**Pterosaur quadcopter: product brief**

**Who and why**
- For children and beginners who want a flying creature, not a bare drone.
- A radio-controlled toy quadcopter in the shape of a pterosaur, for rooms and calm gardens.

**Volume**
- 100,000 a year.

**Look**
- Span of at least 270 mm.
- A long crest and beak with crisp surface detail.
- Wings that spring back after a knock.
- Lights that can be seen from below at dusk.

**Size and mass**
- Lies ready to fly in our retail box, 370 x 225 x 75 mm.
- Flying mass of 70 g at most.

**Flight**
- 3.7 V supply, 14 W on average in flight.
- 0.13 h (about 8 minutes) on one charge.
- Still climbs when the battery is nearly empty.
- Answers our 2.4 GHz handset at 70 m.

**Handling and safety**
- Takes 5 N upward on any one landing point, and 5 N sideways at the beak's tip, without lasting damage.
- Blade tips are shielded from the side all round.
- A damaged propeller can be changed at home.
- The power control can't be pressed by the ground.

**Battery**
- Charged outside the aircraft.
- Comes out without tools, with 5 N or less on any release.
- Fits one way only.
- A child can't reach the cell.

**Open**
- Construction, materials, processes and suppliers.

**Design reasoning**

All positions are in millimetres from a point on the floor under the middle of the four rotors, with x toward the beak and z up.

**Four rotors around a wing**

The wing is about 62 mm deep where the rotors belong. Two openings in line would need over 90 mm, so only the front pair can turn inside it. The rear pair goes behind the trailing edge, in guard rings. Rotors stand at x ±30, y ±54.5, which leaves about 2.5 mm between ring and trailing edge at the closest point.

A 55 mm propeller would lift more efficiently, but its 60 mm opening would leave about 1 mm of wing before and behind. I choose 42 mm in a nominal 47 mm opening, which keeps about 7 mm of wing at the front. The tips clear the foam by 2.3 mm, the rings by 2.5 mm and the posts at the spoke ends by 1.9 mm.

**A heavy head in front**

The beak reaches x = 139, so the centre of mass lies ahead of the rotors' middle. I estimate 9 mm with the battery as far back as the short tail hides it. Balancing it fully would mean moving the 16 g battery another 9 x 60 / 16 = 34 mm back, into plain view. I keep it hidden and let the front rotors work harder. Their share is (30 + 9) / 60 = 65 %, or 19.5 g each at 60 g flying mass, against 10.5 g each at the rear.

**What the motors must give**

Each propeller sits directly on a 7 x 18 mm coreless motor of 19,000 rpm/V and 0.44 ohm. I estimate 25 g of lift at 34,000 rpm and 2.5 A, which needs 34,000 / 19,000 + 0.44 x 2.5 = 2.9 V.

Lift and current both follow speed squared, so a front motor hovers on 1.95 A. At 0.5 mN m per ampere that is 0.98 mN m against a rating of 1 mN m. My estimates aren't that exact, so the motor's current and heat have to be measured in hover, and a stronger one fitted in front if it overheats. At the brief's 70 g it would need 1.1 mN m, so I hold the aircraft to 60 g before the longer battery described below, whose extra weight falls mostly on the rear rotors.

Near the end of the charge, lifting 1.2 times the weight takes about 2.8 V at a front motor. From 3.5 V that leaves 0.7 V for losses at about 7 A. It should still climb, but slowly.

**Foam for the wing, plastic for the loads**

Two 0.3 mm polystyrene skins over roughly 104 cm² of wing would weigh about 6.5 g before any joint, and would stay dented. Expanded polypropylene at 30 kg/m³ springs back and comes to an estimated 4 g painted.

Foam can't carry the rear motors, which stand 28 mm behind the trailing edge. One ABS frame therefore carries motors, board, battery and head, and the foam is a body clamped on top by two rosettes.

The arms are channels, 4.7 mm wide and 4 mm deep, open below. The worst case is 5 N at the outer edge of a rear foot, 39 mm from where the arm's stiffening ribs begin. That gives 195 N mm over a section modulus of about 6.9 mm³, or 28 MPa, against roughly 40 MPa yield for ABS.

**Carrying the beak**

The head needs relief only 0.3 mm high, which foam beads can't show. It is two polypropylene halves with 0.7 mm walls. Hanging it on the foam neck would put the beak's leverage into the softest piece, so the frame's walls fork together into a tongue that reaches x = 88. The head grips it at x = 56 and x = 86.

A 5 N push at the tip becomes 5 x 83 / 30 = 13.8 N at the front grip. At x = 70, where the tongue narrows to 5 mm, the moment is about 225 N mm and the bending stress about 12 MPa. The open channel also twists, so I expect first yield nearer 9 N.

**Holding and cooling the motors**

Each can is pushed from below into a slit pod until it meets the pod's top. The bore is 6.96 mm at the top and 6.94 mm at two springy fingers. Four slits let propeller wash reach the front cans; on the rear pods the guards' collars cover most of the slits. A polypropylene foot snaps over the pod's end and shuts the motor in, with 0.4 mm clearance.

The rear guards slide on from above. Two cheeks straddle the arm to stop each guard turning, and catch under it.

**A battery that a child can change**

14 W for 0.13 h is 1.82 Wh, or 0.49 Ah at 3.7 V. The 500 mAh pouch, 25 x 25 x 9 mm, has almost nothing in reserve. A 700 mAh cell of the same section would be 10 mm longer and push the case out past the tail. The brief's flight time needs it, so case, latch and tail must grow by 10 mm.

That adds 4.8 g of cell and about 1 g of case. Power rises with weight to the power 1.5, so 66 g takes 14 x 1.1^1.5 = 16 W, or 4.3 A. 0.7 Ah then lasts 9.8 minutes to a flat cell, or 7.4 to 8.7 with the reserve I allow the small one; a flight has to be timed. A front rotor lifts only 0.4 g more, but that brings its motor to 1.0 mN m, which has to be checked against the rating.

The cell and its protection board are welded into an ABS case. It slides in from the tail onto a two-pole plug set 7.5 mm off centre, so it fits one way only. A tongue cut from the belly cover's floor springs up behind it. Lowering the barb by its 1.5 mm height takes about 2.8 N on the tab.

**Board, leads and aerial**

The 36 x 30 mm flight board lies level above the battery on three screws. Motor leads run under the arms, where paired ribs pinch them so that a pull doesn't reach the plugs. They come up through the deck into keyed sockets.

The 31 mm aerial is a quarter wave at 2.4 GHz and runs forward from the board's front edge into the tongue, ahead of the copper. Two light strips shine down beside the battery bay. The power button stands on top of the board and ends about 2 mm below the creature's back, in a hole in the foam. In the belly it would end 5 mm above the floor, where a pebble could press it.

**Making 100,000 a year**

At this volume every plastic piece is injection moulded, with walls mostly 0.7 to 1.2 mm and 0.6 to 2 degrees of draft. ABS goes where stiffness matters most; polypropylene goes to the feet, guards, propellers and head, which must flex. The foam is steam-chest moulded with 2 degrees of draft, then painted. Motors, cell, protection board, connectors, switch, lights and the 11 identical screws are bought.

**Assembly and repair**

1. Motors and feet go in from below, guards from above, then the light strips.
2. The tested board is screwed down and its leads are plugged in from above.
3. The belly cover closes the frame.
4. The foam goes on, and the rosettes are screwed from below.
5. The head halves close round the tongue.
6. Propellers and battery go in last.

A propeller's hub stands 1.2 mm above the pod, so a thin fork can prise it off. Reaching the board means removing head and foam.

**Check against the brief**

- Span: met, 310 mm.
- Retail box: met, 310 x 194 x 57 mm.
- Flying mass: 60 g estimated, about 66 g with the longer battery; to be weighed.
- Supply: met, one 3.7 V cell.
- Average power: about 13 W at the motors in hover and 14 W with the rest; to be tested. The longer battery takes it to about 16 W, over the brief's figure, so the buyer must choose between that and the flight time before release.
- Flight time: missed. 0.5 Ah at 3.8 A is 7.9 minutes to a flat cell; with a reserve, expect 6 to 7.
- Climb on a low battery: to be tested; the estimate is 1.2 times the weight.
- Range of 70 m: to be tested.
- 5 N on a landing point: 28 MPa in the arm; foot and pod to be tested.
- 5 N at the beak: 12 MPa in the tongue; head and joint to be tested.
- Blade tips: met from the side. They run at z 25 to 26, inside rings that span z 24.4 to 28.4 and foam that rises to about 27. Fingers can still reach them from above and below. The edges are a blunt 0.8 mm and a stalled motor makes the board stop all four, but a dummy finger must come away uncut at full speed; if it doesn't, the blades must get round edges and a softer plastic. Bars above and below would cost lift that the front motors can't spare.
- Propeller change: to be tested. There is a gap for a thin fork, but the fork itself isn't in the model yet; it has to be drawn and packed with the aircraft.
- Power control: met. It faces up, about 2 mm down in the foam back. Upside down, the aircraft rests on its crest and the two rear guards, which keep the button about 16 mm off the ground.
- Battery: one-way fit met by the off-centre plug. The cell is welded in, but the seam has to stay shut in drop tests. Release force of 2.8 N at the latch to be tested; the pull off the plug's two pins isn't worked out, and the connector must be chosen to keep it within 5 N.
- Charging outside the aircraft: the battery comes out whole, but a charger that fits its socket still has to be specified.
- Crisp head, springy wing and lights: provided; appearance to be judged on first mouldings.

The weak spots are the forward centre of mass, front motors at their rating in hover, and the short flight.

The longer battery isn't in the model below. The buyer must choose it first; then its case, the latch and the foam tail have to be worked out together. I won't release the aircraft until that is settled and the dummy finger has passed.

design.py (build123d, millimetres) builds the pieces and their assembly, and ends with product, the parts list, where each made piece names the folder of its shop programs. Its other words: bodies: what moves as one, the first standing still; joins: how the copies of a body hold; joints: a tree, each at 0 in the pose drawn; after: joints that move first; holds_by: the pair that keeps a setting, or hand, or load; stops: copies that meet at the end of a range; cables: drawn only; order: each copy with the way it comes from, and how far; show: about six seconds of the product at work; comes_out: pulls right out; limbs: a latch, tab or flap that bends as part of its piece; yearly: how many are made in a year; spec: the ratings, loads, sizes and flows of such a product; drives: what moves each axis; balances: it walks, flies, swims or balances. Part 1 of 2:

FILE: design.py
"""A toy quadcopter in the shape of a pteranodon. +x is toward the beak, +y along the left wing."""
import functools
import math
from itertools import accumulate

from build123d import *


# ---- Rotors
SPAN = 310
ROTOR_X, ROTOR_Y = 30, 54.5
OPENING_D = 47
REAR_ARM_ANGLE = 52
# place, heading of the arm from the pod, hand (1: anticlockwise from above), angle of the blades
ROTORS = {
    "front left": ((ROTOR_X, ROTOR_Y), -90, -1, 64),
    "front right": ((ROTOR_X, -ROTOR_Y), 90, 1, 17),
    "rear right": ((-ROTOR_X, -ROTOR_Y), REAR_ARM_ANGLE, -1, 35),
    "rear left": ((-ROTOR_X, ROTOR_Y), -REAR_ARM_ANGLE, 1, 52),
}
WALL = 1
DRAFT, SEAT_DRAFT, FOAM_DRAFT = 1, 0.6, 2
PLAY = 0.2
PRESS, MOTOR_PRESS, FINGER_PRESS = 0.04, 0.02, 0.03  # on the radius: PP on the pod, the pod's closed top on the motor, and its slit fingers
HUB_PRESS = 0.03  # on the diameter; the bore comes off a ground pin
LEAD_IN = 0.3
SNAP_PLAY = 0.25  # behind a barb that has sprung home

# ---- Screws for plastics, 1.4 x 4 mm
SCREW_D, SCREW_L, SCREW_HEAD_D, SCREW_HEAD_H = 1.4, 4, 2.7, 1.15
PILOT_D, CLEAR_D, BOSS_D, WELL_D = 1.1, 1.6, 3.2, 3.1

# ---- Coreless motor 718: the pods have the size of its 7 mm can, the hubs that of its 1 mm shaft
MOTOR_D, MOTOR_L, MOTOR_Z = 7, 18, 3.5
SHAFT_D, SHAFT_OUT = 1, 5
BUSH_D, BUSH_H = 2.4, 0.6
MOTOR_TOP = MOTOR_Z + MOTOR_L

# ---- Propeller
HUB_D, HUB_Z, HUB_H = 3.6, 23.7, 3.9  # 1.2 clear of the pod, for the fork that prises it off
HUB_BORE_DEPTH = MOTOR_TOP + SHAFT_OUT - HUB_Z
BLADE_Z = 1.8
BLADE_T, BLADE_EDGE = 0.95, 0.8  # thicker than a sharp blade
# radius, width in plan, pitch angle
BLADE = [(1, 2, 20), (3, 3, 28), (5, 4.4, 30), (7, 5.8, 28), (9, 6.8, 25), (11, 7.4, 22), (13, 7.6, 20), (15.5, 7.5, 18),
         (18, 6.4, 16), (19.5, 5, 15), (20.5, 3.4, 14), (21, 1.8, 14)]

# ---- Pod, foot and guard
POD_D, POD_Z, POD_CAP, POD_EDGE = 9.4, 5.2, 1, 0.8
POD_HOLE_D, POD_VENT_D, POD_VENT_R, POD_BEAD, POD_BEAD_W = 3, 1, 2.8, 2, 2.8
SLIT_W, POD_SLIT_W, POD_SLIT_ANGLE = 2, 2.4, 45
FOOT_BARB, FOOT_BARB_W = 0.55, 1.6  # on two fingers of each pod, in the foot's slits
SLEEVE_D, SLEEVE_Z = 11.4, 10
FOOT_H, FOOT_SLIT_TOP = 9.6, 7.5
FOOT_RING_D = 9.6  # loose on the pod, so that the ring goes oval over the barbs without stretching
LEDGE_D, LEDGE_T, LEDGE_Z = 5.6, 1, MOTOR_Z - 0.4  # clear of the longest motor
FOOT_BARB_TOP = FOOT_SLIT_TOP - SNAP_PLAY
RING_D, RING_Z, RING_H = 49, 24.4, 4
COLLAR_TOP = 19.5
SPOKE = [(5, 11.8), (16, 15), (RING_D / 2 - WALL / 2, 25)]  # radius and height of the root, the bow and the end
SPOKE_ROOT, SPOKE_END = (4, 2.8), (2, 1.7)  # width and depth
CATCH_REACH, CATCH_Z, CATCH_L, CATCH_BARB, CATCH_WALL = 9, 12.2, 2, 0.6, 1.4  # the guard's catches under the arm
SPOKE_ANGLES = (90, 180, 270)

# ---- Frame
DECK_Z = 17
DECK_TOP = DECK_Z + WALL
ARM_W, ARM_H, ARM_BEVEL = 4.7, 4, 0.5
CATCH_TOP = DECK_TOP - ARM_H - SNAP_PLAY
CHANNEL_W = 2.4  # for the motor's leads
LEAD_GRIPS, LEAD_GRIP_GAP, LEAD_GRIP_H = (12, 22), 1.1, 1.8  # along each arm, from the pod
LUG_AT, LUG_D, LUG_ROOT_Y = (-20, 31), 4, (29.5, 39)
NOSE_X = ROTOR_X + ARM_W / 2
HULL_WALL, HULL_Z, RIB_TOP, RIB_Y = 1.2, 11, 20.8, (22.5, 28)  # the ribs on the arms run out between these
NECK_X = 56
TONGUE_TOP, FORK_X, TIE_T, TONGUE_END, TONGUE_FLANGE = 26, 46, 1.6, 88.2, (1.2, 6.8)
# x, half width and underside of the hull, whose two walls fork together and go on as the tongue that carries the head
HULL = [(-11, 15.4, HULL_Z), (15.5, 15.4, HULL_Z), (NOSE_X, 11.8, HULL_Z), (FORK_X, 4.2, DECK_Z), (NECK_X, 3.4, 18.2), (64, 3, 19.2), (70, 2.5, 20.6), (TONGUE_END, 2, 20.8)]
TAIL_X, HULL_W = HULL[0][0], 2 * HULL[0][1]
HULL_TOP = [(TAIL_X, DECK_TOP), (-4, RIB_TOP), (NOSE_X - 0.5, RIB_TOP), (41, TONGUE_TOP), (TONGUE_END, TONGUE_TOP)]
DECK = [(TAIL_X, 19.6), (-6, 24), (NOSE_X, 24)]  # left half
DECK_VENTS = [(-9, -5.6, -11, 11), (6, 9.6, -11, 11), (12, 18.6, -11, 2), (34.6, 39, -3.6, 3.6)]  # x0, x1, y0, y1
LEAD_SLOT_Y, LIGHT_SLOT_Y = (17, 22), (15.8, 19.4)  # each passes a plug
ROSETTE_AT = (7, 20)
TOWER_D, TOWER_TOP = 5.4, 22
EARS, EAR_D, EAR_RIM = [(-8.6, 17.4), (22, 16.1)], 5.4, 0.8

# ---- Rosette
ROSETTE_D, ROSETTE_Z, ROSETTE_T = 10.8, 27, 1.1
ROSETTE_HOLES, ROSETTE_HOLE_R, ROSETTE_HOLE_W = 10, (2.8, 4.5), (0.8, 1.8)  # wedges between its spokes: inner and outer end
ROSETTE_EAR_SPAN, ROSETTE_EAR_W, ROSETTE_ANGLE = 14.6, 1.4, 24

# ---- Flight board
BOARD_X, BOARD_W, BOARD_T, BOARD_Z, BOARD_R = (-5, 31), 30, 0.8, 21, 1.5
BOARD_TOP = BOARD_Z + BOARD_T
BOARD_SCREWS = [(-2.6, 0), (21, 12.2), (21, -12.2)]
SOCKET_Y, FRONT_SOCKET_X, REAR_SOCKET_X, LIGHT_SOCKET_X = 12.1, 27.2, -0.5, 13
LEAD_SOCKET, LEAD_PLUG, LEAD_PLUG_GRIP, LEAD_KEY, LEAD_PITCH = (4.3, 4.2, 1.4), (3.2, 3, 1.1), 0.04, 0.6, 1.2  # JST ACH, two poles, mated from above
AERIAL_AT = (29.4, -1.2)
BARO_AT, BARO_PAD, BARO_PAD_R = (7, -4.5), (5, 5, 3), 0.5
SWITCH_AT, SWITCH_W, SWITCH_BODY, SWITCH_H, SWITCH_STEM_D, SWITCH_TRAVEL = (23.9, 0), 6, 3.5, 12, 3.4, 0.25
LIGHT_AT, LIGHT = (19, 21.6), (16, 4, 1.2)

# ---- Battery module
BAY_Z = 3.5
BAY_FLOOR = BAY_Z + WALL
CASE_X, CASE_WALL, CASE_R = (-18, 15), 1.1, 1.6
CASE_W, CASE_Z, CASE_TOP = HULL_W - 2 * HULL_WALL - 2 * PLAY, BAY_FLOOR, DECK_Z - PLAY
CASE_FLOOR, LID_Z, LID_LIP, LID_LIP_W = CASE_Z + WALL, CASE_TOP - WALL, 0.5, 0.3
BATTERY_TRAVEL = 45
GRIPS, GRIP_D = (-15.8, -14.4, -13), 1
CELL, CELL_X = (25, 25, 9), -16.6  # pouch cell 902525; 1.3 is free above it, for its tape, its tolerance and a tenth of swelling
PROTECTOR_X, PROTECTOR = 10, (0.8, 25, 9.6)
TAB_PITCH, TAB_W, TAB_T, TAB_FOLD = 10, 4, 0.2, 3
CASE_RIB, CASE_RIB_REACH = 1.2, 2.6
SOCKET_W, SOCKET_H, SOCKET_MOUTH = 6, 3.6, 0.5
PLUG_Y, PLUG_L, PLUG_W, PLUG_H = 7.5, 4.4, 6, 9  # off centre, so that the battery fits one way only
PIN_D, PIN_L, PIN_PITCH = 1, 3.4, 2.5
PIN_Z = LID_Z - SOCKET_H / 2
PLUG_X = CASE_X[1] + PLUG_L / 2

# ---- Belly cover
BAY_R = 2.5
BAY_VENTS, BAY_VENT = [3, 6.4, 9.8, 13.2], (18, 1.6)
LATCH_ROOT, LATCH_END, LATCH_W, LATCH_SLIT, LATCH_SWING = -4, -24.5, 14, 1.2, 7.5
BARB_X, BARB_H, BARB_W, BARB_LAND, BARB_IN = CASE_X[0] - SNAP_PLAY, 1.5, 8, 0.5, 30  # its square face, and the slope of its ramp

# ---- Leads
LEAD_D, LEAD_BEND, AERIAL_L = 0.6, 2.4, 31
CHANNEL_Z, LEAD_Z = DECK_Z - 0.7, BOARD_TOP + 0.8
UP, DOWN, AHEAD = (0, 0, 1), (0, 0, -1), (1, 0, 0)

# ---- Sections of the sculpted bodies: (across, up), each from edge to edge
ROUND = [(-1, 0), (-0.9, 0.41), (-0.7, 0.7), (-0.38, 0.92), (0, 1), (0.38, 0.92), (0.7, 0.7), (0.9, 0.41), (1, 0)]
FULL = [(-1, 0), (-0.95, 0.42), (-0.79, 0.77), (-0.44, 0.96), (0, 1), (0.44, 0.96), (0.79, 0.77), (0.95, 0.42), (1, 0)]
RIDGED = [(-1, 0), (-0.91, 0.32), (-0.69, 0.62), (-0.37, 0.88), (0, 1), (0.37, 0.88), (0.69, 0.62), (0.91, 0.32), (1, 0)]
CUPPED = [(-1, 0), (-0.92, 0.2), (-0.72, 0.32), (-0.42, 0.24), (-0.08, 0.26), (0.24, 0.56), (0.52, 0.94), (0.78, 0.88), (0.94, 0.46), (1, 0)]
BELLIED = [(-1, 0), (-0.95, 0.42), (-0.79, 0.77), (-0.44, 0.96), (0, 1), (0.4, 0.93), (0.7, 0.7), (0.91, 0.38), (1, 0)]
AEROFOIL = [(-1, 0), (-0.95, 0.38), (-0.8, 0.74), (-0.58, 0.92), (-0.3, 1), (0, 0.99), (0.3, 0.9), (0.5, 0.76), (0.62, 0.66),
            (0.74, 0.67), (0.86, 0.59), (0.96, 0.32), (1, 0)]

# ---- Foam body
UNDERSIDE, PARTING = 16, 21.5
# y, trailing edge, leading edge, bottom, top, widest line
WING = [(0, -10, 47, 14.5, 30, 22), (11, -10.5, 47, 14, 29, 22), (21, -12, 48, 12.5, 27.8, 22), (31, -10, 52.5, 12, 28.4, 22),
        (42, -5.6, 57.5, 12, 29.4, 22), (55, -1.4, 60.5, 13, 29.4, 22), (66, 2.4, 60.5, 14, 29.8, 22), (80, 7.2, 58.5, 15, 29.8, 22),
        (100, 13.6, 54.5, 16.6, 28.8, 22), (120, 18.6, 48, 17.6, 27.4, 22), (140, 22.4, 38, 18.8, 25.6, 22), (150, 23.8, 31.5, 19.4, 24.6, 22),
        (SPAN / 2, 25.4, 27.6, 21, 23.2, 22)]
# x, half width, bottom, top, widest line
TORSO = [(-19.6, 2.2, 18.6, 27.2, 21.8), (-16, 4, 17, 27.2, 21.8), (-11, 7, 16.8, 28, 21.8), (-2, 13, 17, 31.2, 21.8), (12, 18, 17, 34.4, 21.8),
         (25, 21, 17, 36.2, 21.8), (36, 23, 14, 37, 21.8), (44, 21, 12, 36.6, 21.8), (50, 14.5, 13, 35, 21.8), (NECK_X, 9, 15, 32.6, 21.8)]
SCOOP = [(82, 14, 48, 12, 21, 14.4), (100, 17, 48, 12, 21.2, 14.4), (120, 21, 43, 13, 21.2, 15.4), (142, 25, 35, 14, 20.8, 16.4)]
HAND_AT, HAND_ANGLE, FINGER_PITCH = (53, 49.5), 20, 4
FINGER = [(-1.5, 1.8, 19, 24.5, 21.7), (2, 2.4, 18, 27.4, 21.7), (5.5, 2.6, 17.6, 28.4, 21.7), (14, 2.5, 17.4, 27.2, 21.7)]
# x, inner edge, outer edge, bottom, top, widest line; the feet hang lower, soles turned up and inward
ANKLE_X, FOOT_PARTING = (-13, -22), 16.6
LEG = [(-26, 20, 28, 14.8, 22, 17.3), (-20, 18.5, 28.5, 14, 24, 18), (-13, 16, 29, 14, 27.6, 21.4), (-6, 15, 28, 15, 28.6, 21.6), (2, 17, 24, 17, 25, 21.6)]
HEEL = [(-25, 21.5, 27.5, 17, 27.6, 19), (-21.5, 21, 27.6, 17, 28, 19), (-17, 21.5, 27, 18, 25.5, 19.4)]
SOLE = [(-39, 17, 29, 14.6, 23, 17), (-33, 13.5, 31, 13.6, 24.6, 17), (-27, 13.5, 30, 13.6, 24, 17), (-20, 16, 26, 15, 22, 17)]
TOES = [((-32, 16.4), 188, 19.8), ((-33, 20.4), 182, 22), ((-32.5, 24.4), 176, 25.4), ((-30.5, 27.8), 172, 25)]  # root, heading, top
TOE_L, TOE_W, TOE_BOTTOM = 9, 4.8, 15
POCKET_TOP, FOAM_PLAY, FOAM_SQUEEZE = 23.8, 0.3, 0.4
BUTTON_HOLE_D, BUTTON_HOLE_H = (7, 12), 12  # wide enough for a fingertip at the back, below which the button ends
VAULT = [(4, 8), (20, 9.6), (38, 9.6)]  # over the barometer's pad, the power switch, the aerial and the fork
FOLD_DEPTH, FOLD_W = 0.6, 1.6
BACK_FOLDS = [(-12, 3.5), (-8, 5), (-4, 6.5), (0, 8), (4, 9), (8, 10), (12, 11), (16.5, 12), (21, 12), (26, 12), (31, 11)]  # x at the spine, half length
NECK_FOLDS = [(47, 11), (50, 9), (53, 7)]
SKIN_FOLDS = [[(43, 4), (37, 13), (28, 23)], [(44, 10), (41, 16), (36, 23)], [(38, 3), (35, 8), (30, 15)],
              [(24, 24), (16, 27), (6, 29)], [(12, 31), (6, 32), (-1, 33)], [(10, 35), (4, 37), (-1, 39)], [(25, 19), (20, 20), (15, 22)],
              [(41, 27), (45, 28), (48, 27)], [(45, 33), (48, 34), (50.5, 33)],
              [(50, 39), (52, 39.6), (54, 39)], [(44, 76), (41, 79), (39, 81)], [(7, 40), (12, 36.6), (18, 33.4)], [(14, 31.2), (20, 30), (26, 29.4)],
              [(-8, 17), (-4, 18.4), (0.5, 18)], [(-9, 11), (-6, 13), (-2, 14)], [(32, 29), (36, 27.8), (39.5, 28.2)], [(41, 21), (44, 18.5), (46.5, 14.5)],
              [(44, 30.4), (47, 31.2), (49.5, 30.2)], [(48, 36), (50.5, 36.8), (52.5, 36)]]
TRAILING_FOLDS = range(43, 72, 4)  # y, between the opening and the trailing edge
MEMBRANE_FOLDS = [(74, 14), (80, 26), (83, 38), (89, 39), (95, 39), (101, 38), (107, 37), (113, 36), (119, 35), (125, 34), (131, 32)]  # y and x of the front end
MEMBRANE_SWEEP = 32
BONE_FOLDS = range(64, 136, 7)

# ---- Head: x, half width, bottom, top, widest line
HEAD_WALL = 0.7
SKULL = [(35.5, 1.9, 51.2, 55.6, 53), (42, 2.7, 48.6, 56.2, 51.4), (50, 3.3, 45, 55.4, 48.6), (58, 4, 39.6, 53.4, 44), (63, 4.5, 33, 51.4, 39),
         (67, 5, 25, 49.4, 32), (72, 5.4, 18, 46.6, 24), (80, 5.6, 16, 41.6, 20), (89, 5.6, 14.4, 35.8, 18.6), (100, 5.3, 13.6, 30.4, 17.8),
         (113, 4.8, 13.6, 26.2, 17.6), (124, 4.1, 14.4, 23.6, 18.2), (132, 3.3, 15.6, 22.6, 18.8), (139, 2.5, 17.2, 22.4, 19.8)]
HOLLOW_X = (40, 135)
NECK = [(NECK_X, 9, 15, 32.6, 21.8), (60, 7.4, 16, 33, 22), (65, 5.6, 17.2, 33, 22.4), (70, 4.2, 18.2, 31, 23), (76, 3, 20, 28, 24)]
CHEEK = [(69.5, 7.3, 16.4, 28.4, 21.4), (76, 7.2, 16, 27.6, 21.2), (80, 6.9, 17, 24.8, 20.8), (85, 6.5, 17, 22.8, 20), (90, 4.6, 17.6, 21, 19.4)]
CHEEK_HOLLOW_X = (71, 80)
BROW = [[(63, 41.6), (69.5, 44.2)], [(69.5, 44.2), (78, 39.6), (90, 33.4), (101, 28.4), (110.5, 23.2)], [(110.5, 23.2), (108.4, 21.6)],
        [(108.4, 21.6), (100, 26.4), (90, 30.2), (80, 33), (70, 36), (63, 41.6)]]
BROW_RISE = 1.4
BROW_HOLLOW = [(64.4, 41.2), (67, 38.8), (70.4, 36.7), (80.2, 33.8), (87, 32), (87, 34), (77.6, 38.9), (69.4, 43.3)]
EYE_AT, EYE_R, EYE_OUT = (82.8, 28.6), 1.7, 6.2
ORBIT = [(0, 3), (3.4, 3), (3.3, 5.4), (2.9, 5.8), (2.4, 5.8), (2, 5.3), (0, 5.3)]  # radius, and distance from the middle plane
FOSSA, FOSSA_DEPTH = [(88, 22.6), (97.6, 22.8), (96, 26), (89.4, 28)], 0.4
HEAD_SCREWS = [(90.6, 25.4, 1), (124, 18.4, 1.2)]  # x, z, floor of the well
HEAD_PEGS, PEG_D, PEG_L, PEG_SOCKET = [(52, 49.4), (60, 28.4)], 1.4, 2, 1.2
BULKHEAD_X, BULKHEAD_T, BULKHEAD_Z = TONGUE_END - TONGUE_FLANGE[0] - 0.05, 1.2, (18, 28.6)  # its front face
CREST_RIBS, BEAK_RIBS, BEAK_RIB_L = range(40, 89, 3), range(93, 133, 3), 3.4
RIB_W, RIB_RISE, RIB_ANGLE = 1.5, 0.3, 62
WRINKLE_W = 0.9
MOUTH = [(86, 18.4), (100, 17), (113, 16.7), (124, 17), (133, 18), (137.4, 19.2)]
FACE_WRINKLES = [[(81, 23.6), (85.4, 24.8), (86.8, 28.6)], [(67.5, 33.4), (71, 32.4), (75, 32.6)], [(68.5, 30.6), (73, 30.2), (77.5, 31)], [(71, 27.6), (75, 28.2), (78.4, 28.8)]]
NECK_WRINKLES = [[(58, 30.4), (60, 25.4), (57.6, 21.4)], [(61.4, 30), (63.4, 24.6), (59, 19.2)], [(65, 28), (66.6, 23.6), (63, 19.6)]]

ABOVE = (Align.CENTER, Align.CENTER, Align.MIN)
BELOW = (Align.CENTER, Align.CENTER, Align.MAX)
SPANWISE = Plane((0, 0, 0), x_dir=(0, -1, 0), z_dir=(0, 0, 1))


def tan(angle):
    return math.tan(math.radians(angle))


def both_sides(points):
    return [(x, side * y) for x, y in points for side in (1, -1)]


def pod_place(name):
    """A pod's own frame: +x runs along its arm."""
    at, heading, _, _ = ROTORS[name]
    return Pos(*at) * Rot(0, 0, heading)


def arm_length(name, y):
    """From a pod to where its arm is y from the centre line."""
    return (ROTOR_Y - y) / abs(math.sin(math.radians(ROTORS[name][1])))


def hull_at(x):
    """Half width and underside of the hull."""
    (x0, *first), (x1, *second) = next(pair for pair in zip(HULL, HULL[1:]) if x <= pair[1][0])
    return [a + (b - a) * (x - x0) / (x1 - x0) for a, b in zip(first, second)]


def symmetric(left):
    """A plan from the corners of its left half, tail first."""
    with BuildSketch() as plan:
        Polygon(*[(x, -y) for x, y in left], *left[::-1], align=None)
    return plan.sketch


def hull_plan(inside=0.0, start=TAIL_X, end=TONGUE_END):
    """The hull from above between start and end, or what lies so far inside its two sides."""
    corners = [(start, hull_at(start)[0]), *((x, y) for x, y, _ in HULL if start < x < end), (end, hull_at(end)[0])]
    slopes = [(b[1] - a[1]) / (b[0] - a[0]) for a, b in zip(corners, corners[1:])]
    return symmetric([(x, y - inside * math.hypot(1, min(behind, ahead))) for (x, y), behind, ahead in zip(corners, [slopes[0], *slopes], [*slopes, slopes[-1]])])


def pod_radius(z):
    return POD_D / 2 - abs(z - DECK_Z) * tan(SEAT_DRAFT)


# ---------------------------------------------------------------- sculpted bodies

def section(row, above, below):
    x, y0, y1, z0, z1, mid = row
    y, half, edges = (y0 + y1) / 2, (y1 - y0) / 2, []
    for shape, high in ((above, z1 - mid), (below, z0 - mid)):
        run = [0, *accumulate(math.dist(a, b) for a, b in zip(shape, shape[1:]))]
        lean = tan(FOAM_DRAFT) * abs(high)
        edges.append(Edge.make_spline([Vector(x, y + u * half, mid + h * high) for u, h in shape],
                                      [Vector(0, lean, high), Vector(0, lean, -high)], parameters=run, scale=False))
    return Wire(edges)


def row_at(rows, s, places=None):
    """The row at s, on curves that pass through the given rows and never overshoot them."""
    places = places or [row[0] for row in rows]
    steps = [b - a for a, b in zip(places, places[1:])]
    rates = [[(v - u) / h for u, v in zip(a, b)] for a, b, h in zip(rows, rows[1:], steps)]
    slopes = [rates[0], *([2 * p * q / (p + q) if p * q > 0 else 0 for p, q in zip(a, b)] for a, b in zip(rates, rates[1:])), rates[-1]]
    k = sum(s > place for place in places[1:-1])
    h = steps[k]
    t = (s - places[k]) / h
    return [(1 + 2 * t) * (1 - t) ** 2 * a + t * (1 - t) ** 2 * h * p + t * t * (3 - 2 * t) * b + t * t * (t - 1) * h * q
            for a, b, p, q in zip(rows[k], rows[k + 1], slopes[k], slopes[k + 1])]


def dome(row, depth):
    """Rows that round off an end over that depth."""
    x, y0, y1, z0, z1, mid = row
    y = (y0 + y1) / 2
    return [(x + depth * (1 - math.sqrt(1 - f * f)), y + (y0 - y) * f, y + (y1 - y) * f, mid + (z0 - mid) * f, mid + (z1 - mid) * f, mid)
            for f in (0.25, 0.5, 0.7, 0.87, 1)]


def centred(rows):
    return [(x, -w, w, z0, z1, mid) for x, w, z0, z1, mid in rows]


def inset(rows, wall, span=None):
    """The rows of the room inside a wall."""
    first, last = span or (rows[0][0], rows[-1][0])
    out = []
    for x in [first, *(row[0] for row in rows if first + 1 < row[0] < last - 1), last]:
        row, behind, ahead = row_at(rows, x), row_at(rows, x - 0.5), row_at(rows, x + 0.5)
        w, low, high = (wall * math.hypot(1, ahead[k] - behind[k]) for k in (1, 2, 3))
        out.append((x, row[1] - w, row[2] + low, row[3] - high, row[4]))
    return out


def body(rows, above=ROUND, below=ROUND, start=0, end=0, step=2.5, at=Plane.XY):
    """A smooth solid through rows (x, y0, y1, z0, z1, widest line), with domed ends of depth start and end."""
    rows = (dome(rows[0], start) if start else [rows[0]]) + list(rows[1:-1]) + (dome(rows[-1], -end)[::-1] if end else [rows[-1]])
    places = [0, *accumulate(math.hypot(b[0] - a[0], max(abs(v - u) for u, v in zip(a[1:5], b[1:5]))) for a, b in zip(rows, rows[1:]))]
    count = round(places[-1] / step)
    return Solid.make_loft([at * section(row_at(rows, places[-1] * k / count, places), above, below) for k in range(count + 1)])


def level(x, y, angle):
    return Plane(Pos(x, y) * Rot(0, 0, angle))


def crease(skin, path):
    """A spindle of V section that follows the top of the skin along a path in plan."""
    curve, up, count = Edge.make_spline([Vector(*point) for point in path]), Vector(0, 0, FOLD_DEPTH), 6
    sections = []
    for k in range(count + 1):
        spot, across = curve.position_at(k / count), curve.tangent_at(k / count).cross(up.normalized()) * FOLD_W
        hit = max((point for point, _ in skin.find_intersection_points(Axis(spot, up))), key=up.dot)
        apex = hit - up * (1.3 * math.sin(math.pi * k / count) ** 0.5 - 0.3)
        sections.append(Wire.make_polygon([apex, apex + across + up * 2, apex + up * 4, apex - across + up * 2]))
    return Solid.make_loft(sections)


def mirrored(solids):
    return [*solids, *(solid.mirror(Plane.XZ) for solid in solids)]


@functools.cache
def foam_skin():
    span = [(-y, *rest) for y, *rest in WING[:0:-1]] + WING
    fingers = [body(centred(FINGER), FULL, FULL, end=5, step=1.5, at=Plane(level(*HAND_AT, HAND_ANGLE).location * Pos(-abs(k) * 0.7, k * FINGER_PITCH, k * 0.1)))
               for k in (-1, 0, 1)]
    toes = [body(centred([(0, TOE_W / 3, 16, 18, 17.2), (TOE_L / 2, TOE_W / 2, TOE_BOTTOM, top - 0.6, 17.2), (TOE_L, TOE_W / 2, TOE_BOTTOM, top, 17.2)]),
                 end=3, step=1, at=Plane(level(*root, heading).location * Pos(0, 0, k % 2 * 0.15))) for k, (root, heading, top) in enumerate(TOES)]
    with BuildPart() as leg:
        for part in (body(SOLE, CUPPED, FULL, start=4, end=3, step=1.5), body(LEG, start=2.5, step=2), body(HEEL, start=2.5, end=2, step=1), *toes):
            add(part)
    with BuildPart() as hand:
        for finger in fingers:
            add(finger)
    with BuildPart() as skin:
        add(body(span, AEROFOIL, BELLIED, step=3, at=SPANWISE))
        split(bisect_by=Plane.XY.offset(UNDERSIDE), keep=Keep.TOP)
        add(body(centred(TORSO), RIDGED, start=2, step=2))
        for limb in mirrored([leg.part.solid(), hand.part.solid()]):
            add(limb)
    return skin.part


def fold_paths():
    across = [[(x - 0.45 * half, -half), (x, 0), (x - 0.45 * half, half)] for x, half in BACK_FOLDS]
    across += [[(x - 0.1 * half, -half), (x, 0), (x - 0.1 * half, half)] for x, half in NECK_FOLDS]
    left = list(SKIN_FOLDS)
    for y, x in MEMBRANE_FOLDS:
        rear = row_at(WING, y + 12)[1] + 2
        out = (x - rear) * tan(MEMBRANE_SWEEP)
        left.append([(x, y), ((x + rear) / 2, y + 0.4 * out), (rear, y + out)])
    for y in TRAILING_FOLDS:
        rear, front = row_at(WING, y)[1] + 1, ROTOR_X - math.sqrt((OPENING_D / 2 + 1) ** 2 - (y - ROTOR_Y) ** 2)
        left.append([(rear, y - 1), ((rear + front) / 2, y + 0.2), (front, y + 0.6)])
    for y in BONE_FOLDS:
        left.append([(row_at(WING, y + along)[2] - back * (row_at(WING, y)[2] - row_at(WING, y)[1]), y + along)
                     for along, back in ((0, 0.19), (3.5, 0.12), (6, 0.04))])
    return across, left


def pocket_plans(grow=0.0):
    """The steps of the pocket for the frame's ribs, the board and the tongue: plan and height"""
    play, steps = FOAM_PLAY + grow, []
    for top, reach in ((RIB_TOP + FOAM_PLAY, RIB_Y[1]), (POCKET_TOP, LEAD_SLOT_Y[1])):
        with BuildSketch() as plan:
            add(hull_plan(-play, TAIL_X - play if top < POCKET_TOP else 0, NECK_X + 1))
            with Locations((sum(BOARD_X) / 2, 0)):
                RectangleRounded(BOARD_X[1] - BOARD_X[0] + 2 * play + 0.6, HULL_W + 2 * play + 0.6, BOARD_R)
            with Locations(((ROSETTE_AT[0] + LIGHT_SOCKET_X - 1) / 2, 0)):
                RectangleRounded(LIGHT_SOCKET_X - ROSETTE_AT[0] + TOWER_D + 2 * grow, 2 * (ROSETTE_AT[1] + grow), 1)
            for name in ROTORS:
                start = arm_length(name, reach) - play
                with Locations(pod_place(name) * Pos(start, 0)):
                    Rectangle(arm_length(name, SOCKET_Y - 2) - start, ARM_W + 2 * play, align=(Align.MIN, Align.CENTER))
        steps.append((plan.sketch, top))
    vault = [(x - grow * (k == 0), y + grow) for k, (x, y) in enumerate(VAULT)] + [(x, hull_at(x)[0] + play + 0.1) for x in (FORK_X + 1, NECK_X + 1)]
    return [*steps, (symmetric(vault), TONGUE_TOP + FOAM_PLAY)]


def make_body():
    skin = foam_skin()
    across, left = fold_paths()
    folds = [crease(skin, path) for path in across] + mirrored([crease(skin, path) for path in left])
    floor = Plane.XY.offset(UNDERSIDE - 4.5)
    with BuildPart() as foam:
        add(skin)
        add(folds, mode=Mode.SUBTRACT)
        # the membranes are hollow underneath
        add(mirrored([body(SCOOP, FULL, start=6, end=8, at=SPANWISE)]), mode=Mode.SUBTRACT)
        # propeller openings, narrowest at the parting
        with Locations(*[(x, y, PARTING) for x, y in both_sides([(ROTOR_X, ROTOR_Y)])]):
            Cone(OPENING_D / 2 - 0.3, OPENING_D / 2 - 0.3 + 12 * tan(FOAM_DRAFT), 12, align=ABOVE, mode=Mode.SUBTRACT)
            Cone(OPENING_D / 2 - 0.3 + 7 * tan(FOAM_DRAFT), OPENING_D / 2 - 0.3, 7, align=BELOW, mode=Mode.SUBTRACT)
        # recess for the deck, the arms, the tongue and the battery's way out
        with BuildSketch(floor):
            add(symmetric(DECK))
            offset(amount=FOAM_PLAY)
            add(hull_plan(-FOAM_PLAY, 0, NECK_X + 1))
            for name in ROTORS:
                with Locations(pod_place(name)):
                    Rectangle(arm_length(name, DECK[1][1] - 4), ARM_W + 2 * FOAM_PLAY, align=(Align.MIN, Align.CENTER))
            Rectangle(BATTERY_TRAVEL, CASE_W + GRIP_D + 2 * FOAM_PLAY, align=(Align.MAX, Align.CENTER))
        extrude(amount=DECK_TOP - floor.origin.Z, mode=Mode.SUBTRACT)
        for plan, top in pocket_plans():
            extrude(Plane.XY.offset(DECK_TOP) * plan, amount=top - DECK_TOP, mode=Mode.SUBTRACT)
        # hole in the back, in which the power button is out of the ground's reach
        with Locations((*SWITCH_AT, TONGUE_TOP)):
            Cone(*(diameter / 2 for diameter in BUTTON_HOLE_D), BUTTON_HOLE_H, align=ABOVE, mode=Mode.SUBTRACT)
        # seats of the rosettes, and holes for the frame's towers
        with Locations(*both_sides([ROSETTE_AT])):
            with Locations((0, 0, DECK_TOP)):
                Cone(TOWER_D / 2 + FOAM_PLAY, TOWER_D / 2 + FOAM_PLAY - 12 * tan(FOAM_DRAFT), 12, align=ABOVE, mode=Mode.SUBTRACT)
        for place in rosette_places():
            with BuildSketch(Plane(place).offset(FOAM_SQUEEZE)):
                add(rosette_outline(FOAM_PLAY))
            extrude(amount=3, mode=Mode.SUBTRACT)
    return foam.part


def skull(wall=0.0):
    if wall > 0:
        return body(centred(inset(SKULL, wall, (HOLLOW_X[0] - HEAD_WALL + wall, HOLLOW_X[1] + HEAD_WALL - wall))), ROUND, FULL)
    return body(centred(inset(SKULL, wall) if wall else SKULL), ROUND, FULL, start=2, end=2, step=2)


def neck(wall=0.0, start=NECK_X, end=None):
    return body(centred(inset(NECK, wall, (start, end or NECK[-1][0] - wall))), RIDGED, step=2)


def cheek_room(wall):
    return body(centred(inset(CHEEK, wall, (CHEEK_HOLLOW_X[0] - HEAD_WALL + wall, CHEEK_HOLLOW_X[1] + HEAD_WALL - wall))), FULL, FULL, start=1.5, end=2.5, step=1.2)


def flange_plane(depth):
    """Across the neck of the right half, with its draft."""
    return Plane((NECK_X + depth, 0, 0), z_dir=(1, tan(DRAFT), 0))


def relief(outline, skin):
    """What lies behind an outline on the head's side and within a raised skin."""
    with BuildPart() as raised:
        extrude(Plane.XZ * outline, amount=NECK[0][1] + 1)
        add(skin, mode=Mode.INTERSECT)
    return raised.part


def wrinkles(paths):
    with BuildSketch() as lines:
        for path in paths:
            with BuildLine():
                Spline(*path)
            trace(line_width=WRINKLE_W)
    return lines.sketch


def brow():
    with BuildSketch() as outline:
        with BuildLine():
            for run in BROW:
                Spline(*run) if len(run) > 2 else Line(*run)
        make_face()
    return relief(outline.sketch, skull(-BROW_RISE))


def brow_room(wall):
    with BuildSketch() as outline:
        Polygon(*BROW_HOLLOW, align=None)
        if wall < HEAD_WALL:
            offset(amount=HEAD_WALL - wall, kind=Kind.INTERSECTION)
    return relief(outline.sketch, skull(wall - BROW_RISE))


@functools.cache
def head_skin():
    """The right side's outside, solid."""
    side, raised = Plane.XZ, skull(-RIB_RISE)
    with BuildSketch() as ribs:
        for x in CREST_RIBS:
            _, _, bottom, top, _ = row_at(SKULL, x)
            with Locations(Pos(x, top) * Rot(0, 0, RIB_ANGLE)):
                SlotOverall(2 * min(top - bottom - 2.5, 9.5 - (x - 62) * 0.2), RIB_W)
        for x in BEAK_RIBS:
            _, _, _, top, mid = row_at(SKULL, x)
            with Locations(Pos(x, top) * Rot(0, 0, 85)):
                SlotOverall(2 * min(top - mid - 1.5, BEAK_RIB_L), RIB_W)
    with BuildSketch() as hollow:
        Polygon(*FOSSA, align=None)
        fillet(hollow.vertices(), 1)
    with BuildSketch() as rim:
        add(hollow.sketch)
        offset(amount=WRINKLE_W)
    lines = wrinkles([MOUTH, *FACE_WRINKLES]) + rim.sketch
    with BuildPart() as fossa:
        extrude(side * hollow.sketch, amount=NECK[0][1])
        add(skull(FOSSA_DEPTH), mode=Mode.SUBTRACT)
    details = [relief(ribs.sketch, raised), relief(lines, raised), relief(wrinkles(NECK_WRINKLES), neck(-RIB_RISE)), brow()]
    with BuildPart() as head:
        add(skull())
        add(neck(0, NECK_X - 0.2).split(flange_plane(0)))
        add(body(centred(CHEEK), FULL, FULL, start=3.5, step=1.2))
        split(bisect_by=side, keep=Keep.TOP)
        for detail in details:
            add(detail)
        add(fossa.part, mode=Mode.SUBTRACT)
        with Locations(side.location * Pos(*EYE_AT)):
            add(turned(ORBIT))
            with Locations((0, 0, EYE_OUT - EYE_R)):
                Sphere(EYE_R, rotation=(0, 90, 0))
    return head.part


def tongue_seat(x, grow=0.0):
    """The notch in which a cross wall of the head grips the frame's tongue"""
    half, bottom = hull_at(x)
    with BuildPart() as notch:
        with Locations((x, 0, bottom - 0.05 - grow)):
            Box(2 * BULKHEAD_T, 2 * (half - (bottom - DECK_Z + 2) * tan(SEAT_DRAFT) + grow), TONGUE_TOP - bottom + 0.08 + 2 * grow, align=ABOVE)
    return notch.part


@functools.cache
def head_shell():
    with BuildPart() as backing:  # keeps the wall even behind the hollow in front of the eye
        with BuildSketch(Plane.XZ):
            Polygon(*FOSSA, align=None)
            offset(amount=HEAD_WALL)
        extrude(amount=NECK[0][1])
        add(skull(0.7 * HEAD_WALL), mode=Mode.INTERSECT)
        add(skull(HEAD_WALL + FOSSA_DEPTH + 0.1), mode=Mode.SUBTRACT)
    with BuildPart() as bulkhead:  # the tongue's flange lies between it and the screw's bosses
        with BuildSketch(Plane.XZ):
            with Locations((BULKHEAD_X, sum(BULKHEAD_Z) / 2)):
                Rectangle(BULKHEAD_T, BULKHEAD_Z[1] - BULKHEAD_Z[0], align=(Align.MAX, Align.CENTER))
        extrude(amount=NECK[0][1], taper=-SEAT_DRAFT)
        add(skull(0.6 * HEAD_WALL), mode=Mode.INTERSECT)
    skin, behind_brow = head_skin(), brow_room(HEAD_WALL)
    with BuildPart() as shell:
        add(skin)
        add(skull(HEAD_WALL), mode=Mode.SUBTRACT)
        add(behind_brow, mode=Mode.SUBTRACT)
        add(neck(HEAD_WALL).split(flange_plane(HEAD_WALL)), mode=Mode.SUBTRACT)
        add(cheek_room(HEAD_WALL + 0.2), mode=Mode.SUBTRACT)
        add(backing.part)
        add(bulkhead.part)
        add([tongue_seat(NECK_X), tongue_seat(BULKHEAD_X - BULKHEAD_T / 2)], mode=Mode.SUBTRACT)
    return shell.part


def head_bosses(places, diameter):
    """Posts that stand on the inside of the right half and end in its rim's plane."""
    with BuildPart() as posts:
        with Locations(*[Plane.XZ.location * Pos(x, z) for x, z in places]):
            Cone(diameter / 2, diameter / 2 + 7 * tan(DRAFT), 7, align=ABOVE)
        add(skull(0.6 * HEAD_WALL) + neck(0.6 * HEAD_WALL), mode=Mode.INTERSECT)
    return posts.part


def make_head_right():
    shell = head_shell()
    wells, posts = head_bosses([(x, z) for x, z, _ in HEAD_SCREWS], WELL_D + 2 * HEAD_WALL), head_bosses(HEAD_PEGS, BOSS_D)
    with BuildPart() as half:
        add(shell)
        add([wells, posts])
        for x, z, floor in HEAD_SCREWS:
            with Locations(Plane.XZ.location * Pos(x, z)):
                Cylinder(CLEAR_D / 2, floor, align=ABOVE, mode=Mode.SUBTRACT)
                with Locations((0, 0, floor)):
                    Cone(WELL_D / 2, WELL_D / 2 + 6 * tan(DRAFT), 6, align=ABOVE, mode=Mode.SUBTRACT)
        with Locations(*[Plane.XZ.location * Pos(x, z) for x, z in HEAD_PEGS]):
            Cylinder(PEG_D / 2, PEG_L, align=BELOW)
        chamfer(half.edges().group_by(Axis.Y)[-1], LEAD_IN)
    return half.part


def make_head_left():
    shell = head_shell()
    posts = head_bosses([(x, z) for x, z, _ in HEAD_SCREWS] + HEAD_PEGS, BOSS_D)
    with BuildPart() as half:
        add(shell)
        add(posts)
        for x, z, floor in HEAD_SCREWS:
            with Locations(Plane.XZ.location * Pos(x, z)):
                Cylinder(PILOT_D / 2, SCREW_L - floor + 0.5, align=ABOVE, mode=Mode.SUBTRACT)
        with Locations(*[Plane.XZ.location * Pos(x, z) for x, z in HEAD_PEGS]):
            Box(PEG_SOCKET, PEG_SOCKET, PEG_L + 0.3, align=ABOVE, mode=Mode.SUBTRACT)  # its flats bite the round peg
        mirror(about=Plane.XZ, mode=Mode.REPLACE)
    return half.part


# ---------------------------------------------------------------- rotors

def blade_section(radius, width, angle, hand):
    """A cambered section with blunt edges; the leading edge is the higher one."""
    at = lambda u, rise: Vector(radius, u * width / 2, BLADE_Z + hand * u * width / 2 * tan(angle) + rise)
    camber = 0.03 * width
    top = [at(-1, BLADE_EDGE / 2), at(0, camber + BLADE_T / 2), at(1, BLADE_EDGE / 2)]
    under = [at(1, -BLADE_EDGE / 2), at(0, camber - BLADE_T / 2), at(-1, -BLADE_EDGE / 2)]
    return Wire([Edge.make_spline(top, parameters=[0, 1, 2]), Edge.make_line(top[-1], under[0]),
                 Edge.make_spline(under, parameters=[0, 1, 2]), Edge.make_line(under[-1], top[0])])


def propeller(hand):
    blade = Solid.make_loft([blade_section(*row, hand) for row in BLADE])
    with BuildPart() as prop:
        Cylinder(HUB_D / 2, HUB_H, align=ABOVE, rotation=(0, 0, 90))
        fillet(prop.edges().sort_by(Axis.Z)[-1], 0.5)
        with PolarLocations(0, 2):
            add(blade)
        Cylinder((SHAFT_D - HUB_PRESS) / 2, HUB_BORE_DEPTH, align=ABOVE, mode=Mode.SUBTRACT)
        Cone(SHAFT_D / 2 + 0.3, SHAFT_D / 2 - 0.1, 0.4, align=ABOVE, mode=Mode.SUBTRACT)
    return prop.part


def make_propeller_cw():
    return propeller(-1)


def make_propeller_ccw():
    return propeller(1)


def turned(profile):
    """A solid of revolution about z, from (radius, z) corners."""
    with BuildPart() as solid:
        with BuildSketch(Plane.XZ):
            Polygon(*profile, align=None)
        revolve(axis=Axis.Z)
    return solid.part


def foot_bore():
    """Its shoulder bears on the pod's end and its prongs grip the pod; the ring above them is loose."""
    grip = lambda z: pod_radius(z) - PRESS
    return [(MOTOR_D / 2 + 0.05, LEDGE_Z), (MOTOR_D / 2 + 0.07, POD_Z - 0.4), (MOTOR_D / 2 + 0.3, POD_Z), (grip(POD_Z), POD_Z),
            (grip(FOOT_SLIT_TOP - 1), FOOT_SLIT_TOP - 1), (FOOT_RING_D / 2, FOOT_SLIT_TOP - 0.4), (FOOT_RING_D / 2 + 0.03, FOOT_H - 0.3), (FOOT_RING_D / 2 + 0.2, FOOT_H)]


def make_foot():
    outer = SLEEVE_D / 2 - FOOT_H * tan(2 * DRAFT)
    toe = outer - WALL - 0.2
    sleeve = turned([(toe + 0.1, 0), (outer - 0.3, 0), (outer, 0.4), (SLEEVE_D / 2, FOOT_H), *foot_bore()[::-1], (LEDGE_D / 2, LEDGE_Z),
                     (LEDGE_D / 2, LEDGE_Z - LEDGE_T), (toe, LEDGE_Z - LEDGE_T)])
    with BuildPart() as foot:
        add(sleeve)
        for plane in (Plane.XZ, Plane.YZ):
            with BuildSketch(plane):
                Trapezoid(SLIT_W + 2 * FOOT_SLIT_TOP * tan(2 * DRAFT), FOOT_SLIT_TOP, 90 - 2 * DRAFT, align=(Align.CENTER, Align.MIN))
            extrude(amount=SLEEVE_D, both=True, mode=Mode.SUBTRACT)
    return foot.part


def collar_bore():
    grip = lambda z: POD_D / 2 - PRESS + (DECK_Z - z) * tan(SEAT_DRAFT)
    return [(grip(SLEEVE_Z) + 0.25, SLEEVE_Z), (grip(SLEEVE_Z + 0.4), SLEEVE_Z + 0.4), (grip(COLLAR_TOP), COLLAR_TOP)]


def make_guard():
    lean = RING_H * tan(DRAFT)
    ring = turned([(RING_D / 2 - WALL, RING_Z), (RING_D / 2, RING_Z), (RING_D / 2 - lean, RING_Z + RING_H), (RING_D / 2 - WALL + lean, RING_Z + RING_H)])
    collar = turned([(SLEEVE_D / 2 + 0.1, SLEEVE_Z), (SLEEVE_D / 2 - 0.1, COLLAR_TOP), (0, COLLAR_TOP), (0, SLEEVE_Z)])
    bore = turned([(0, SLEEVE_Z), *collar_bore(), (0, COLLAR_TOP)])
    bow, count = Plane.XZ * ThreePointArc(*SPOKE), 8
    with BuildPart() as spoke:
        for k in range(count + 1):
            with BuildSketch(Plane(bow @ (k / count), x_dir=(0, 1, 0), z_dir=bow % (k / count))):
                Ellipse(*((root + (end - root) * k / count) / 2 for root, end in zip(SPOKE_ROOT, SPOKE_END)))
        loft()
        with Locations((SPOKE[-1][0], 0, RING_Z)):
            Cone(SPOKE_END[0] / 2 + 0.15, SPOKE_END[0] / 2 - 0.15, RING_H - 0.3, align=ABOVE)
    with BuildPart() as guard:
        add([ring, collar])
        with Locations(*[Rot(0, 0, angle) for angle in SPOKE_ANGLES]):
            add(spoke.part)
        # two cheeks straddle the arm and clock the guard; their barbs catch under it
        with BuildSketch(Plane.YZ):
            with Locations((0, CATCH_Z)):
                Trapezoid(ARM_W + 2 * CATCH_WALL + 2 * PLAY, DECK_Z - CATCH_Z, 90 - DRAFT, align=(Align.CENTER, Align.MIN))
        extrude(amount=CATCH_REACH)
        add(bore, mode=Mode.SUBTRACT)
        with BuildSketch(Plane.YZ):
            with Locations((0, SLEEVE_Z)):
                Trapezoid(ARM_W + PLAY + 2 * (DECK_TOP - SLEEVE_Z) * tan(DRAFT), DECK_TOP - SLEEVE_Z, 90 - DRAFT, align=(Align.CENTER, Align.MIN))
        extrude(amount=CATCH_REACH, mode=Mode.SUBTRACT)
        with BuildSketch(Plane.YZ.offset(CATCH_REACH)):
            root, tip = (ARM_W + WALL) / 2, ARM_W / 2 - CATCH_BARB
            Polygon((root, CATCH_Z), (root, CATCH_TOP), (tip, CATCH_TOP), (tip, CATCH_TOP - 0.7), align=None)
            mirror(about=Plane.YZ)
        extrude(amount=-CATCH_L)
    return guard.part


def rosette_places():
    return [Pos(x, y, ROSETTE_Z) * Rot(0, 0, 90 + ROSETTE_ANGLE) for x, y in both_sides([ROSETTE_AT])]


def rosette_outline(grow=0.0):
    with BuildSketch() as outline:
        Circle(ROSETTE_D / 2 + grow)
        SlotOverall(ROSETTE_EAR_SPAN + 2 * grow, ROSETTE_EAR_W + 2 * grow)
    return outline.sketch


def make_rosette():
    stem = ROSETTE_Z - TOWER_TOP
    with BuildSketch() as wedge:
        add(symmetric([(radius, width / 2) for radius, width in zip(ROSETTE_HOLE_R, ROSETTE_HOLE_W)]))
        fillet(wedge.vertices(), 0.3)
    with BuildPart() as rosette:
        with BuildSketch():
            add(rosette_outline())
            with PolarLocations(0, ROSETTE_HOLES, 180 / ROSETTE_HOLES):
                add(wedge.sketch, mode=Mode.SUBTRACT)
        extrude(amount=ROSETTE_T)
        Cone(BOSS_D / 2, BOSS_D / 2 + stem * tan(DRAFT), stem, align=BELOW)
        with Locations((0, 0, -stem)):
            Cylinder(PILOT_D / 2, SCREW_L, align=ABOVE, mode=Mode.SUBTRACT)
    return rosette.part


# ---------------------------------------------------------------- frame and belly

def lead_slots():
    """Where the leads come up through the deck: place, heading and length."""
    slots = [(pod_place(name) * Pos(arm_length(name, sum(LEAD_SLOT_Y) / 2), 0), arm_length(name, LEAD_SLOT_Y[0]) - arm_length(name, LEAD_SLOT_Y[1]))
             for name in ROTORS]
    return slots + [(Pos(x, y) * Rot(0, 0, 90), LIGHT_SLOT_Y[1] - LIGHT_SLOT_Y[0]) for x, y in both_sides([(LIGHT_SOCKET_X, sum(LIGHT_SLOT_Y) / 2)])]


def hull():
    """Two deep walls along the battery that fork together ahead of the front arms and go on, over a floor, as the tongue"""
    underside = [(x, z) for x, _, z in HULL]
    with BuildPart() as room:
        plan = Plane.XY.offset(DECK_Z) * hull_plan(HULL_WALL, TAIL_X - 1, TONGUE_END - TONGUE_FLANGE[0])
        extrude(plan, amount=TONGUE_TOP - DECK_Z + 1, taper=-SEAT_DRAFT)
        extrude(plan, amount=DECK_Z - HULL_Z + 1, dir=(0, 0, -1), taper=-SEAT_DRAFT)
        with BuildSketch(Plane.XZ):
            floor = [(TAIL_X - 2, DECK_Z), *underside[3:]]
            Polygon(*floor, *((x, z + WALL) for x, z in floor[::-1]), align=None)
        extrude(amount=HULL_W, both=True, mode=Mode.SUBTRACT)
    with BuildPart() as walls:
        with BuildSketch(Plane.XY.offset(DECK_Z)) as plan:
            add(hull_plan())
            with Locations((TONGUE_END, 0)):
                Rectangle(*TONGUE_FLANGE, align=(Align.MAX, Align.CENTER))
        extrude(amount=TONGUE_TOP - DECK_Z + 1, taper=SEAT_DRAFT)
        extrude(Plane.XY.offset(DECK_Z) * hull_plan(), amount=DECK_Z - HULL_Z, dir=(0, 0, -1), taper=SEAT_DRAFT)
        with BuildSketch(Plane.XZ):
            Polygon(*underside, *HULL_TOP[::-1], align=None)
        extrude(amount=HULL_W, both=True, mode=Mode.INTERSECT)
        add(room.part, mode=Mode.SUBTRACT)
        # ties across the crotch of the fork and at the head's rear wall, notched for the aerial
        for x in (FORK_X, NECK_X):
            half, bottom = hull_at(x)
            with BuildSketch(Plane.XY.offset(bottom + WALL / 2)):
                with Locations((x, 0)):
                    Rectangle(TIE_T, 2 * half - HULL_WALL)
            extrude(amount=TONGUE_TOP - bottom - WALL / 2, taper=SEAT_DRAFT)
            with Locations((x, AERIAL_AT[1], BOARD_TOP + LEAD_BEND - LEAD_D / 2)):
                Box(2 * TIE_T, WALL, TONGUE_TOP, align=ABOVE, mode=Mode.SUBTRACT)
    return walls.part

def arm(name):
    """A channel that carries the leads. Twin ribs rise on it before the leads' slot, so that its two walls are unbroken; the front arms meet in the middle."""
    length = arm_length(name, 0 if ROTORS[name][0][0] > 0 else SOCKET_Y)
    full, start = (arm_length(name, y) for y in RIB_Y)
    half, leg = ARM_W / 2, ARM_H - WALL
    with BuildPart() as beam:
        with BuildSketch(Plane.YZ):
            Polygon((0, DECK_Z), (CHANNEL_W / 2, DECK_Z), (CHANNEL_W / 2 + leg * tan(DRAFT), DECK_Z - leg), (half - leg * tan(DRAFT), DECK_Z - leg), (half, DECK_Z),
                    (half, DECK_TOP - ARM_BEVEL), (half - ARM_BEVEL, DECK_TOP), (0, DECK_TOP), align=None)
            mirror(about=Plane.YZ)
        extrude(amount=length)
        # pairs of ribs pinch the leads, so that no pull reaches the plug
        with BuildSketch(Plane.XY.offset(DECK_Z)):
            with Locations(*[(along, 0) for along in LEAD_GRIPS]):
                Rectangle(WALL, CHANNEL_W + WALL)
                Rectangle(WALL, LEAD_GRIP_GAP, mode=Mode.SUBTRACT)
        extrude(amount=-LEAD_GRIP_H)
    with BuildPart() as ribs:
        with BuildSketch(Plane.YZ):
            with Locations((0, DECK_Z)), GridLocations(half + CHANNEL_W / 2, 0, 2, 1):
                Trapezoid(half - CHANNEL_W / 2, RIB_TOP - DECK_Z, 90 - SEAT_DRAFT, align=(Align.CENTER, Align.MIN))
        extrude(amount=length)
        with BuildSketch(Plane.XZ):
            Polygon((start, DECK_Z), (length, DECK_Z), (length, RIB_TOP), (full, RIB_TOP), (start, DECK_TOP), align=None)
        extrude(amount=ARM_W, both=True, mode=Mode.INTERSECT)
    return pod_place(name) * (beam.part + ribs.part)


def barb_grooves(inward=0.0):
    """Two grooves up a pod, through which the mould's steel comes down on its barbs."""
    with BuildPart() as grooves:
        with BuildSketch(Plane.XY.offset(FOOT_BARB_TOP)):
            with PolarLocations(pod_radius(FOOT_BARB_TOP) - 0.02 - inward, 2, 90):
                Rectangle(2, FOOT_BARB_W + PLAY, align=(Align.MIN, Align.CENTER))
        extrude(amount=MOTOR_L, taper=-SEAT_DRAFT)
    return grooves.part


def make_frame():
    top = MOTOR_TOP + POD_CAP
    pod = turned([(0, POD_Z), (pod_radius(POD_Z), POD_Z), (POD_D / 2, DECK_Z), (pod_radius(top - POD_EDGE), top - POD_EDGE),
                  (pod_radius(top) - POD_EDGE, top), (0, top)])
    # the bore closes on the motor at the top, and again at a bead on two springy fingers; the two with barbs stand clear of the can
    grip, bead = MOTOR_D / 2 - MOTOR_PRESS, MOTOR_D / 2 - FINGER_PRESS
    drafted = lambda z: (grip + (MOTOR_TOP - z) * tan(SEAT_DRAFT), z)
    bore = turned([(0, POD_Z), (bead + LEAD_IN, POD_Z), drafted(POD_Z + LEAD_IN), drafted(MOTOR_TOP), (0, MOTOR_TOP)])
    with BuildPart() as beads:
        add(turned([(bead + LEAD_IN, POD_Z + 0.1), (bead + POD_BEAD * tan(SEAT_DRAFT), POD_Z + 2 * LEAD_IN), (bead, POD_Z + POD_BEAD), (bead + LEAD_IN, POD_Z + 2 * POD_BEAD)]))
        Box(POD_D, POD_BEAD_W, MOTOR_TOP, align=ABOVE, mode=Mode.INTERSECT)
    with BuildPart() as barbs:
        with BuildSketch(Plane.YZ):
            root, tip = pod_radius(POD_Z) - 0.3, pod_radius(FOOT_BARB_TOP) + FOOT_BARB
            Polygon((root, POD_Z + 0.2), (tip - 0.03, FOOT_BARB_TOP - 0.5), (tip, FOOT_BARB_TOP), (root, FOOT_BARB_TOP), align=None)
            mirror(about=Plane.YZ)
        extrude(amount=FOOT_BARB_W / 2, both=True)
        with BuildSketch(Plane.XZ):
            with Locations((0, FOOT_BARB_TOP)):
                Trapezoid(FOOT_BARB_W - 0.02, FOOT_BARB_TOP - POD_Z, 90 - 3 * DRAFT, rotation=180, align=(Align.CENTER, Align.MIN))
        extrude(amount=POD_D, both=True, mode=Mode.INTERSECT)
    grooves, crossing = barb_grooves(), (HULL_W - HULL_WALL) / 2
    with BuildPart() as frame:
        add([arm(name) for name in ROTORS])
        with Locations((SWITCH_AT[0] - SWITCH_W, 0)):
            Box(2 * ROTOR_X, 2 * crossing, RIB_TOP, align=(Align.MAX, Align.CENTER, Align.MIN), mode=Mode.SUBTRACT)
        add(hull())
        # two ribs over the battery join the rear arms, and the front arms' wall comes down to the belly cover
        with BuildSketch(Plane.XZ):
            with Locations((-ROTOR_X + (ROTOR_Y - crossing) / tan(REAR_ARM_ANGLE), DECK_Z)):
                with GridLocations((ARM_W + CHANNEL_W) / 2 / math.sin(math.radians(REAR_ARM_ANGLE)), 0, 2, 1):
                    Trapezoid(HULL_WALL + 0.1, RIB_TOP - DECK_Z, 90 - SEAT_DRAFT, align=(Align.CENTER, Align.MIN))
        extrude(amount=crossing, both=True)
        with Locations((ROTOR_X + (ARM_W + CHANNEL_W) / 4, 0, HULL_Z)):
            Box(WALL, 2 * hull_at(NOSE_X)[0] - HULL_WALL, DECK_TOP - ARM_H - HULL_Z, align=ABOVE)
        with BuildSketch(Plane.XY.offset(DECK_Z)):
            add(symmetric(DECK))
            # a pierced lug on each rear arm, under the ankle
            for side in (1, -1):
                x, y = LUG_AT
                roots = [(-ROTOR_X + (ROTOR_Y - root) / tan(REAR_ARM_ANGLE), side * root) for root in LUG_ROOT_Y]
                Polygon(*[(x, side * (y - LUG_D / 2)), *roots, (x - LUG_D / 2, side * y)][::side], align=None)
            with Locations(*both_sides([LUG_AT])):
                Circle(LUG_D / 2)
                Circle(CLEAR_D / 2, mode=Mode.SUBTRACT)
        extrude(amount=WALL)
        # vents, slots for the leads, and a window for the battery plug, whose edges take the battery's push and pull
        with BuildSketch(Plane.XY.offset(DECK_Z)):
            for x0, x1, y0, y1 in DECK_VENTS:
                with Locations(((x0 + x1) / 2, (y0 + y1) / 2)):
                    RectangleRounded(x1 - x0, y1 - y0, 1)
            for place, length in lead_slots():
                with Locations(place):
                    RectangleRounded(length, CHANNEL_W - 0.1, 0.6)
            with Locations((PLUG_X, PLUG_Y)):
                Rectangle(PLUG_L + PLAY, PLUG_W + PLAY)
                RectangleRounded(PLUG_L / 2 + PIN_L + 2 * PLAY, PIN_PITCH + PIN_D + 3 * PLAY, 0.5, align=(Align.MAX, Align.CENTER))
        extrude(amount=WALL, mode=Mode.SUBTRACT)
        # pods, slit so that they spring on the motors and the propellers' wash cools the cans; the front ones carry a band
        with Locations(*[pod_place(name) for name in ROTORS]):
            add([pod, barbs.part])
        with Locations(*[(x, y, SLEEVE_Z) for x, y in both_sides([(ROTOR_X, ROTOR_Y)])]):
            Cone(SLEEVE_D / 2 - (DECK_Z - SLEEVE_Z) * tan(DRAFT), SLEEVE_D / 2, DECK_Z - SLEEVE_Z, align=ABOVE)
        for name in ROTORS:
            for plane in (Plane.XZ, Plane.YZ):
                with BuildSketch(Plane(pod_place(name) * Rot(0, 0, POD_SLIT_ANGLE) * plane.location)):
                    with Locations((0, POD_Z)):
                        Trapezoid(POD_SLIT_W, DECK_Z - POD_Z, 90 - SEAT_DRAFT, align=(Align.CENTER, Align.MIN))
                extrude(amount=SLEEVE_D / 2 + 1, both=True, mode=Mode.SUBTRACT)
            with Locations(pod_place(name)):
                add([bore, grooves], mode=Mode.SUBTRACT)
                add(beads.part)
                with Locations((0, 0, MOTOR_TOP)):
                    lean = POD_CAP * tan(3 * DRAFT)
                    Cone(POD_HOLE_D / 2 + lean, POD_HOLE_D / 2, POD_CAP, align=ABOVE, mode=Mode.SUBTRACT)
                    with PolarLocations(POD_VENT_R, 2, 90):
                        Cone(POD_VENT_D / 2 + lean, POD_VENT_D / 2, POD_CAP, align=ABOVE, mode=Mode.SUBTRACT)
        # towers that locate the foam and take the rosettes' screws
        with Locations(*[(x, y, DECK_Z) for x, y in both_sides([ROSETTE_AT])]):
            Cone(TOWER_D / 2 + (TOWER_TOP - DECK_Z) * tan(DRAFT), TOWER_D / 2, TOWER_TOP - DECK_Z, align=ABOVE)
            Cone(WELL_D / 2 + 0.2, WELL_D / 2 + 0.1, TOWER_TOP - WALL - DECK_Z, align=ABOVE, mode=Mode.SUBTRACT)
            Cylinder(CLEAR_D / 2, TOWER_TOP - DECK_Z, align=ABOVE, mode=Mode.SUBTRACT)
        # bosses for the board, above, and for the belly cover, below
        with Locations(*[(x, y, BOARD_Z) for x, y in BOARD_SCREWS]):
            Cone(BOSS_D / 2 + 0.05, BOSS_D / 2, BOARD_Z - DECK_TOP, align=BELOW)
            Cone(PILOT_D / 2 - 0.04, PILOT_D / 2 + 0.04, BOARD_Z - DECK_Z, align=BELOW, mode=Mode.SUBTRACT)
        with Locations(*[(x, y, HULL_Z) for x, y in both_sides(EARS)]):
            Cone(BOSS_D / 2, BOSS_D / 2 + (DECK_Z - HULL_Z) * tan(SEAT_DRAFT), DECK_Z - HULL_Z, align=ABOVE)
            Cone(PILOT_D / 2 + 0.04, PILOT_D / 2 - 0.04, SCREW_L, align=ABOVE, mode=Mode.SUBTRACT)
        for x, y in both_sides(EARS):
            with Locations((x, y - math.copysign(BOSS_D / 2 + 0.3, y), HULL_Z)):
                Box(BOSS_D / 2, 1.2, DECK_Z - HULL_Z, align=ABOVE)
    return frame.part


def bay_plan(inside=0.0, start=TAIL_X):
    with BuildSketch() as plan:
        add(hull_plan(inside, start, NOSE_X - inside))
        fillet(plan.vertices().group_by(Axis.X)[-1], BAY_R - inside)
    return plan.sketch


def bay_room(grow=0.0):
    """The inside of the belly cover, open toward the tail."""
    with BuildPart() as room:
        extrude(Plane.XY.offset(HULL_Z) * bay_plan(WALL - grow, LATCH_END - 2), amount=HULL_Z - BAY_FLOOR + grow, dir=(0, 0, -1), taper=SEAT_DRAFT)
    return room.part
